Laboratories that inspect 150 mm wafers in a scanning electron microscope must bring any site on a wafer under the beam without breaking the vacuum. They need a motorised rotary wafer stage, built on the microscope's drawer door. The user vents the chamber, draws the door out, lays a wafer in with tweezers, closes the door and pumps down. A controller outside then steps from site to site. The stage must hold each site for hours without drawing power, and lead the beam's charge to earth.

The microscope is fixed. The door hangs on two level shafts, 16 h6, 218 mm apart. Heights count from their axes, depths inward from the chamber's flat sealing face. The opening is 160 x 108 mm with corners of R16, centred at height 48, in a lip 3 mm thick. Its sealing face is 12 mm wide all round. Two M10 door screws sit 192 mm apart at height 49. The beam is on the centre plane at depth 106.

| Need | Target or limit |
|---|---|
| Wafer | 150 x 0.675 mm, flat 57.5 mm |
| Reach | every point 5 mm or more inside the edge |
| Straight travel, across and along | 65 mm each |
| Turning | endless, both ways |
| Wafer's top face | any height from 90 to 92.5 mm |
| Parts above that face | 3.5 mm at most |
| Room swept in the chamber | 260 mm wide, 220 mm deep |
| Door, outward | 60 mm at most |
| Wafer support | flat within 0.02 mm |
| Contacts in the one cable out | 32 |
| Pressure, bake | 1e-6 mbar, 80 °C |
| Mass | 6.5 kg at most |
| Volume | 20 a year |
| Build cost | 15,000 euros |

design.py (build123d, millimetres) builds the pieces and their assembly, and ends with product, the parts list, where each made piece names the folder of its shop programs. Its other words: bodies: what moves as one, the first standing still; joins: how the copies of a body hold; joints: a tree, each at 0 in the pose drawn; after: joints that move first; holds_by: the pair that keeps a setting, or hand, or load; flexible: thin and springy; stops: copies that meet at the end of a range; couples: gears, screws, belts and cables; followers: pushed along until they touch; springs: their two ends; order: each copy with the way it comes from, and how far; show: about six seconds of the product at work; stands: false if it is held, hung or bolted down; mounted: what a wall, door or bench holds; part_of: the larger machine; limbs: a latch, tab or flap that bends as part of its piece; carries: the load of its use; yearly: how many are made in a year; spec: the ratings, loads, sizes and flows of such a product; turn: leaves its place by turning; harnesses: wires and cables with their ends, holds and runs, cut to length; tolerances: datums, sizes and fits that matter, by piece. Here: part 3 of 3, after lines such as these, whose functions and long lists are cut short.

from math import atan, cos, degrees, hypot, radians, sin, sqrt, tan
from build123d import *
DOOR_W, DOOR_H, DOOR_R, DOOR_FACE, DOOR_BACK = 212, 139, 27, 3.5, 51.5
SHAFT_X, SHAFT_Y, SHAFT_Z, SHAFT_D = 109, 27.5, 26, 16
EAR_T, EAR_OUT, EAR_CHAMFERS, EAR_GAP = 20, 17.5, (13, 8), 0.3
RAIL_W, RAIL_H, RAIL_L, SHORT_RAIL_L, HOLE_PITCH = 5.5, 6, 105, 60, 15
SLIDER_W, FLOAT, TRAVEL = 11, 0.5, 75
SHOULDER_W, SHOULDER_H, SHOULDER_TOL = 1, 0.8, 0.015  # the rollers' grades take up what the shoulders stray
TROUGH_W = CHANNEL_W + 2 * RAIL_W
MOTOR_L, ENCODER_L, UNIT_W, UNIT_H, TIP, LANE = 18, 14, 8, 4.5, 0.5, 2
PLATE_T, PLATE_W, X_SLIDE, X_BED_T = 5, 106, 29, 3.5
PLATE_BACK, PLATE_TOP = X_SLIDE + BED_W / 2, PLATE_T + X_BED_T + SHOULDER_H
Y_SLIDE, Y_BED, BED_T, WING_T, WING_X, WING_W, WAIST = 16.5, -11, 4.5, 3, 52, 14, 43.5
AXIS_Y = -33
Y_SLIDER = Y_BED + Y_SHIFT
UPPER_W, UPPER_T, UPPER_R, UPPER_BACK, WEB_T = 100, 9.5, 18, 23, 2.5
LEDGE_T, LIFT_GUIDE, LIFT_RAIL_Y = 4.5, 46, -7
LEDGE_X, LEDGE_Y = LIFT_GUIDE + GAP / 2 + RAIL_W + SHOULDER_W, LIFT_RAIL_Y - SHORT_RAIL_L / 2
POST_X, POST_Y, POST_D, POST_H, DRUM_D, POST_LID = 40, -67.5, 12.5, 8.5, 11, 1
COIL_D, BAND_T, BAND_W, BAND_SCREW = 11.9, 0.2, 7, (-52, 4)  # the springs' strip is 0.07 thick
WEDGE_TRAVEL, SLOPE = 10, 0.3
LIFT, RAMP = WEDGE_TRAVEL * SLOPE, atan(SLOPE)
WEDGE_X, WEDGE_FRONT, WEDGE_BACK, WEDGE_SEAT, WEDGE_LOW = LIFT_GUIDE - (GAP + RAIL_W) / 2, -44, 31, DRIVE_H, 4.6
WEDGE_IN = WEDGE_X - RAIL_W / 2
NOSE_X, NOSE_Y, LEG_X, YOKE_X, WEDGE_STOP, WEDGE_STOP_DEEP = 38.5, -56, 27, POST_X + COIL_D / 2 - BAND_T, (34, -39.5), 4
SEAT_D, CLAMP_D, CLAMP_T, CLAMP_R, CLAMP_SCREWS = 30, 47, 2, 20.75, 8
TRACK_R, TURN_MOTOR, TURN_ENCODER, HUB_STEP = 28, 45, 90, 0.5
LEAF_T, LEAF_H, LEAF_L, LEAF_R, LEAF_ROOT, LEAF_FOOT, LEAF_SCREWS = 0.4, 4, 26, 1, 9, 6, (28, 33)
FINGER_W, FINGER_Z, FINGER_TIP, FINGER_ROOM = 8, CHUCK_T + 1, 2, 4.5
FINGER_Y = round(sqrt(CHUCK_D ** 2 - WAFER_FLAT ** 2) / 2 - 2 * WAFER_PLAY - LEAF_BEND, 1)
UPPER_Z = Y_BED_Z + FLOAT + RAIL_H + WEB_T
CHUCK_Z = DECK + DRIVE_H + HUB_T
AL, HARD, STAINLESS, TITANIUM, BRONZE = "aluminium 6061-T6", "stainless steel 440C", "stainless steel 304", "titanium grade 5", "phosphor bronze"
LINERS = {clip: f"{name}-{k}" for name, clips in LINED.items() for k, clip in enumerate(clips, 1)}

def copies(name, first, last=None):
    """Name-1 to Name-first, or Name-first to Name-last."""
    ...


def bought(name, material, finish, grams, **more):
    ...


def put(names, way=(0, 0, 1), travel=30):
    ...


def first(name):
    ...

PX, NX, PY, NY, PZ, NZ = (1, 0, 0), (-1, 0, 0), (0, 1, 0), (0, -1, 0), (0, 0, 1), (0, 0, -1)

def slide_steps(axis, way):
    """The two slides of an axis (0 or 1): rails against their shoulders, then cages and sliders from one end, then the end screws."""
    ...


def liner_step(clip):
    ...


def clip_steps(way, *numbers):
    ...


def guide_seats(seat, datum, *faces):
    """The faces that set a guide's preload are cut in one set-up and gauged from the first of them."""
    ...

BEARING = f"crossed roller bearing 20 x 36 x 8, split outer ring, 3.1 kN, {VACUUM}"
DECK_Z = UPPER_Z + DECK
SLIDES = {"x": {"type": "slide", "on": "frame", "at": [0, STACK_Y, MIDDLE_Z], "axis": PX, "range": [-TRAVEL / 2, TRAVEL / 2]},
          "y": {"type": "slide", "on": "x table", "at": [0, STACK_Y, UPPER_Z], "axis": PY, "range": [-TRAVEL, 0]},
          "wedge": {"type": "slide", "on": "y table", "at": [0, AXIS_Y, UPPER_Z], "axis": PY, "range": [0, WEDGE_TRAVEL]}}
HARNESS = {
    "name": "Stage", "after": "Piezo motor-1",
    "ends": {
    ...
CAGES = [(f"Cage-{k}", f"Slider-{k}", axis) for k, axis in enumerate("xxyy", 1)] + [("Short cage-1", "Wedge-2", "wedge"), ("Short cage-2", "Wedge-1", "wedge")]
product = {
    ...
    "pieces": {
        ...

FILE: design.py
        "Bearing inner ring": bought(BEARING, HARD, "ground steel", 16.4),
    },
    "tolerances": {
        "Base plate": guide_seats((0, 0, 0), *[(0, s * X_SLIDE + t * TROUGH_W / 2, PLATE_TOP - SHOULDER_H / 2) for s in (-1, 1) for t in (-1, 1)]),
        "Middle plate": guide_seats((Y_SLIDE, X_SLIDE, 0), *[(s * Y_SLIDE + t * TROUGH_W / 2, Y_BED, BED_T + SHOULDER_H / 2) for s in (-1, 1) for t in (-1, 1)]),
        "Upper plate": guide_seats((Y_SLIDE, Y_SLIDER, -WEB_T), *[(s * (LEDGE_X - SHOULDER_W), LIFT_RAIL_Y, SHOULDER_H / 2) for s in (-1, 1)]),
        "Yoke": guide_seats((WEDGE_X, WEDGE_STOP[1], WEDGE_SEAT), *[(s * WEDGE_IN, WEDGE_STOP[1], RAIL_H / 2) for s in (-1, 1)]),
    },
    "bodies": {
        "frame": ["Door-1"],
        **{cage.lower(): [cage] for cage, *_ in CAGES},
        "x table": ["Middle plate-1", "X stop pin-1", "Friction strip-1", "Scale-1", "Piezo motor-2", "Encoder-2", *copies("Y stop pin", 2),
                    *copies("Wire clip", 2, 4), *copies("Wire clip screw", 2, 4), *[LINERS[c] for c in copies("Wire clip", 2, 4)],
                    *copies("Slider", 2), *copies("Slider end screw", 8), *copies("Middle screw", 3), *copies("Slider screw", 3), *copies("Rail", 5, 8),
                    *copies("Rail screw", 29, 56), *copies("Rail end screw", 9, 16), *copies("Drive screw", 5, 8)],
        "y table": ["Upper plate-1", "Friction strip-2", "Scale-2", "Lift motor-1", *copies("Slider", 3, 4), *copies("Slider end screw", 9, 16),
                    *copies("Slider screw", 4, 15), *copies("Rail screw", 57, 64), *copies("Rail end screw", 17, 20),
                    "Loop guard-1", LINERS["Loop guard-1"], *copies("Guard screw", 2),
                    *[c for name in ("Short rail", "Lift motor screw", "Post", "Post screw", "Spring coil", "Pillar", "Keeper washer", "Keeper screw")
                      for c in copies(name, 2)]],
        "wedges": ["Yoke-1", "Tie-1", "Wedge stop pin-1", "Lift runner-1", *copies("Yoke screw", 4),
                   *[c for name in ("Wedge", "Tie screw", "Band screw", "Spring band") for c in copies(name, 2)]],
        "platform": ["Platform-1", "Bearing outer ring-1", "Clamp ring-1", "Piezo motor-3", "Encoder-3", "Wiper-1", "Wiper screw-1",
                     "Wire clip-5", "Wire clip screw-5", LINERS["Wire clip-5"],
                     *[c for name in ("Axle", "Roller", "Axle washer", "Axle screw") for c in copies(name, 4)],
                     *copies("Lift bush", 2), *copies("Clamp screw", CLAMP_SCREWS), *copies("Drive screw", 9, 12)],
        "chuck": ["Chuck-1", "Hub-1", "Bearing inner ring-1", "Retainer-1", "Retainer screw-1", "Friction ring-1", "Scale ring-1", "Slip ring-1",
                  "Wafer clip-1", *copies("Wafer clip screw", 2), *copies("Chuck screw", 4), *copies("Wafer stop", 2), *copies("Stop screw", 2)],
    },
    "joins": [
        *[[c, "Door-1", "press"] for c in copies("Dowel", 4)], *[[c, "Base-1", "press"] for c in copies("Dowel", 5, 6)],
        *[[f"Drawer bush-{k}", f"Sleeve-{k}", "press"] for k in (1, 2)],
        ["Elbow plug-1", "Socket-1", "snap"], *[[liner, clip, "crimp"] for clip, liner in LINERS.items()],
        *[[c, "Middle plate-1", "press"] for c in ["X stop pin-1", *copies("Y stop pin", 2)]], ["Wedge stop pin-1", "Yoke-1", "press"],
        *[[f"{name}-{k}", plate, "glue"] for name in ("Friction strip", "Scale") for k, plate in ((1, "Middle plate-1"), (2, "Upper plate-1"))],
        ["Lift runner-1", "Yoke-1", "glue"], *[[ring, "Hub-1", "glue"] for ring in ("Friction ring-1", "Scale ring-1", "Slip ring-1")],
        *[[c, "Upper plate-1", "press"] for c in copies("Pillar", 2)],
        *[[c, "Platform-1", "glue"] for c in copies("Lift bush", 2)],
    ],
    "joints": [
        # The tail in the flange's gate gives X 1 each way at the rear end of Y, 0.5 more for each 1 of Y, and all of it from 38 on
        {**SLIDES["x"], "name": "x", "moves": "x table", "after": {"y": -TRAVEL}, "holds_by": ["Piezo motor-1", "Friction strip-1"]},
        {**SLIDES["y"], "name": "y", "moves": "y table", "holds_by": ["Piezo motor-2", "Friction strip-2"]},
        {**SLIDES["wedge"], "name": "wedge", "moves": "wedges", "holds_by": ["Lift motor-1", "Lift runner-1"]},
        {"name": "lift", "type": "slide", "on": "y table", "moves": "platform", "at": [0, AXIS_Y, DECK_Z], "axis": [0, 0, 1], "range": [-LIFT, 0]},
        {"name": "turn", "type": "hinge", "on": "platform", "moves": "chuck", "at": [0, AXIS_Y, DECK_Z], "axis": [0, 0, 1],
         "holds_by": ["Piezo motor-3", "Friction ring-1"]},
        *[{**SLIDES[drive], "name": cage.lower(), "moves": cage.lower(), "range": [end / 2 for end in SLIDES[drive]["range"]]} for cage, _, drive in CAGES],
    ],
    "stops": [
        *[{"joint": "x", "at": at, "between": ["X stop pin-1", "Base plate-1"]} for at in (-TRAVEL / 2, TRAVEL / 2)],
        *[{"joint": "y", "at": at, "between": ["Upper plate-1", "Y stop pin-1"]} for at in (-TRAVEL, 0)],
        *[{"joint": "wedge", "at": at, "between": ["Wedge stop pin-1", "Upper plate-1"]} for at in (0, WEDGE_TRAVEL)],
    ],
    "limbs": [{"name": "wafer clip", "of": "Wafer clip-1", "box": [[-FINGER_W, -2 * LEAF_H, -LEAF_H], [LEAF_L, 2 * FINGER_Z, LEAF_H]],
               "at": [LEAF_L, AXIS_Y + FINGER_Y, UPPER_Z + CHUCK_Z - LEAF_H], "axis": NZ, "range": [0, 6]}],
    "couples": [{"follows": cage.lower(), "drive": drive, "ratio": 0.5, "between": [cage, slider], "friction": True} for cage, slider, drive in CAGES],
    "followers": [{"joint": "lift", "between": ["Roller-1", "Wedge-2"], "toward": -1}],
    "springs": [{"copy": f"Spring band-{k}", "from": ["y table", [s * YOKE_X, AXIS_Y + POST_Y, UPPER_Z + BAND_SCREW[1]]],
                 "to": ["wedges", [s * YOKE_X, AXIS_Y + BAND_SCREW[0], UPPER_Z + BAND_SCREW[1]]]} for k, s in ((1, -1), (2, 1))],
    "harnesses": [HARNESS],
    "carries": [{"on": ["Chuck-1"], "newtons": 1}],

    "order": [
        first("Door-1"), put("Dowel-1", PX), put("Dowel-2", NX), put(copies("Dowel", 3, 4), NY),
        *[step for k, way in ((1, PX), (2, NX)) for step in (
            {"group": f"ear {k}", "steps": [first(f"Sleeve-{k}"), put(f"Drawer bush-{k}", PY, 40), put(f"Ear-{k}", PY, 40), put(f"Circlip-{k}", PY)]},
            put(f"@ear {k}", way, 40), put(copies("Ear screw", 2 * k - 1, 2 * k), way, 40))],
        put("Socket seal-1", PY), put("Socket-1", PY, 45), put("Socket nut-1", NY),
        {"group": "base", "steps": [
            first("Base-1"), put(copies("Dowel", 5, 6), PY), put("Flange-1", PY), put(copies("Base screw", 3), PY),
            put(copies("Cable clip", 3), PX), put(copies("Clip screw", 3), PX), put(copies("Cable clip", 4, 6), NX), put(copies("Clip screw", 4, 6), NX),
            *[liner_step(f"Cable clip-{k}") for k in (3, 5, 6)], *clip_steps(NZ, 7, 8)]},
        put("@base", NY), put(copies("Flange screw", 4), NY, 20), *clip_steps(PZ, 1),
        {"group": "x slides", "steps": [first("Base plate-1"), *slide_steps(0, PX), *clip_steps(PZ, 6)]},
        put("@x slides", travel=90), put(copies("Plate screw", 4)),
        {"group": "y slides", "steps": [
            first("Middle plate-1"), put(["X stop pin-1", *copies("Y stop pin", 2)]), put(["Friction strip-1", "Scale-1"], NZ),
            *slide_steps(1, NY), *clip_steps(NZ, 2, 3, 4)]},
        put("@y slides", travel=70), put(copies("Middle screw", 3)), put(copies("Slider screw", 3)),
        {"group": "upper", "steps": [
            first("Upper plate-1"), put(["Friction strip-2", "Scale-2"], NZ), put(copies("Pillar", 2)), put("Lift motor-1"), put(copies("Lift motor screw", 2)),
            {"group": "wedges", "steps": [first("Yoke-1"), put(["Lift runner-1", "Wedge stop pin-1", *copies("Wedge", 2)], NZ), put(copies("Yoke screw", 4))]},
            put("@wedges"), *[{"put": [f"Short cage-{k}"], "path": [[3 * s, 0, 0], [0, 0, 15]]} for k, s in ((1, 1), (2, -1))], put(copies("Short rail", 2), NY, 120),
            put(copies("Rail screw", 57, 64)), put(["Rail end screw-17", "Rail end screw-20"], NY, 5), put(copies("Rail end screw", 18, 19), PY, 5),
            put("Tie-1"), put("Tie screw-1", PX), put("Tie screw-2", NX),
            put(["Spring coil-1", "Spring band-1"]), put(["Spring coil-2", "Spring band-2"]), put(copies("Post", 2)), put(copies("Post screw", 2)),
            put("Band screw-1", NX), put("Band screw-2", PX), put("Loop guard-1", NX), put(copies("Guard screw", 2), NX), liner_step("Loop guard-1")]},
        {"put": ["@upper"], "path": [[0, 0, 12], [0, -35, 0], [0, 0, 50]]}, put(copies("Slider screw", 4, 15)),
        {"group": "turntable", "steps": [
            first("Platform-1"), put(copies("Lift bush", 2), NZ), *clip_steps(PZ, 5),
            *[put(copies(name, k, k + 1), way) for k, way in ((1, PX), (3, NX)) for name in ("Axle", "Roller", "Axle washer", "Axle screw")],
            put(["Bearing outer ring-1", "Bearing inner ring-1"]),
            put("Clamp ring-1"), put(copies("Clamp screw", CLAMP_SCREWS)), put(["Piezo motor-3", "Encoder-3", "Wiper-1"]),
            put([*copies("Drive screw", 9, 12), "Wiper screw-1"]),
            {"group": "hub", "steps": [first("Hub-1"), put(["Friction ring-1", "Scale ring-1", "Slip ring-1"], NZ)]},
            put("@hub"), put("Retainer-1", NZ), put("Retainer screw-1", NZ)]},
        {"put": ["@turntable"], "path": [[0, 0, 15], [0, -20, 0], [0, 0, 35]]}, put(copies("Keeper washer", 2)), put(copies("Keeper screw", 2)),
        {"group": "chuck", "steps": [first("Chuck-1"), put(["Wafer clip-1", *copies("Wafer stop", 2)], NZ), put(copies("Stop screw", 2) + copies("Wafer clip screw", 2), NZ)]},
        {"put": ["@chuck"], "turn": {"at": [0, AXIS_Y, DECK_Z], "axis": PZ, "angle": 180}, "path": [[0, 0, 1.5], [0, -45, 0], [0, 0, 30]]}, put(copies("Chuck screw", 4)),
        put("Elbow plug-1", NY, 25), {"put": ["Door seal-1"], "from": NY, "travel": 200},
    ],
    "show": [
        {"move": {"wedge": WEDGE_TRAVEL}, "seconds": 0.6}, {"move": {"y": -TRAVEL}, "seconds": 1.2},
        {"move": {"wafer clip": 6}, "seconds": 0.3}, {"move": {"wafer clip": 0}, "seconds": 0.3},
        {"move": {"x": TRAVEL / 2}, "seconds": 0.6}, {"move": {"x": -TRAVEL / 2}, "seconds": 0.9}, {"move": {"x": 0, "wedge": 0}, "seconds": 0.6},
        {"move": {"turn": 360, "y": 0}, "seconds": 2.4, "steady": True},
    ],
    "spec": {
        "mates": [["Chuck-1", "wafer chuck 150"]], "vacuum": ["Door-1"], "mbar": 1e-6, "bake_c": 80, "wafer": 150, "range_c": [15, 30], "watts": 2, "volts": 100,
        "size": [2 * (SHAFT_X + EAR_OUT), 210, DOOR_H], "grams": 5600,
        "work": [{"drive": "x", "by": "motor", "out": "x", "travel": TRAVEL, "newtons": 3, "rated": 4},
                 {"drive": "y", "by": "motor", "out": "y", "travel": TRAVEL, "newtons": 3, "rated": 4},
                 {"drive": "wedge", "by": "motor", "out": "lift", "travel": LIFT, "newtons": 4, "rated": 4},
                 {"drive": "turn", "by": "motor", "out": "turn", "travel": 360, "newtons": 40, "rated": 4 * (TRACK_R - LANE)}],
    },
}
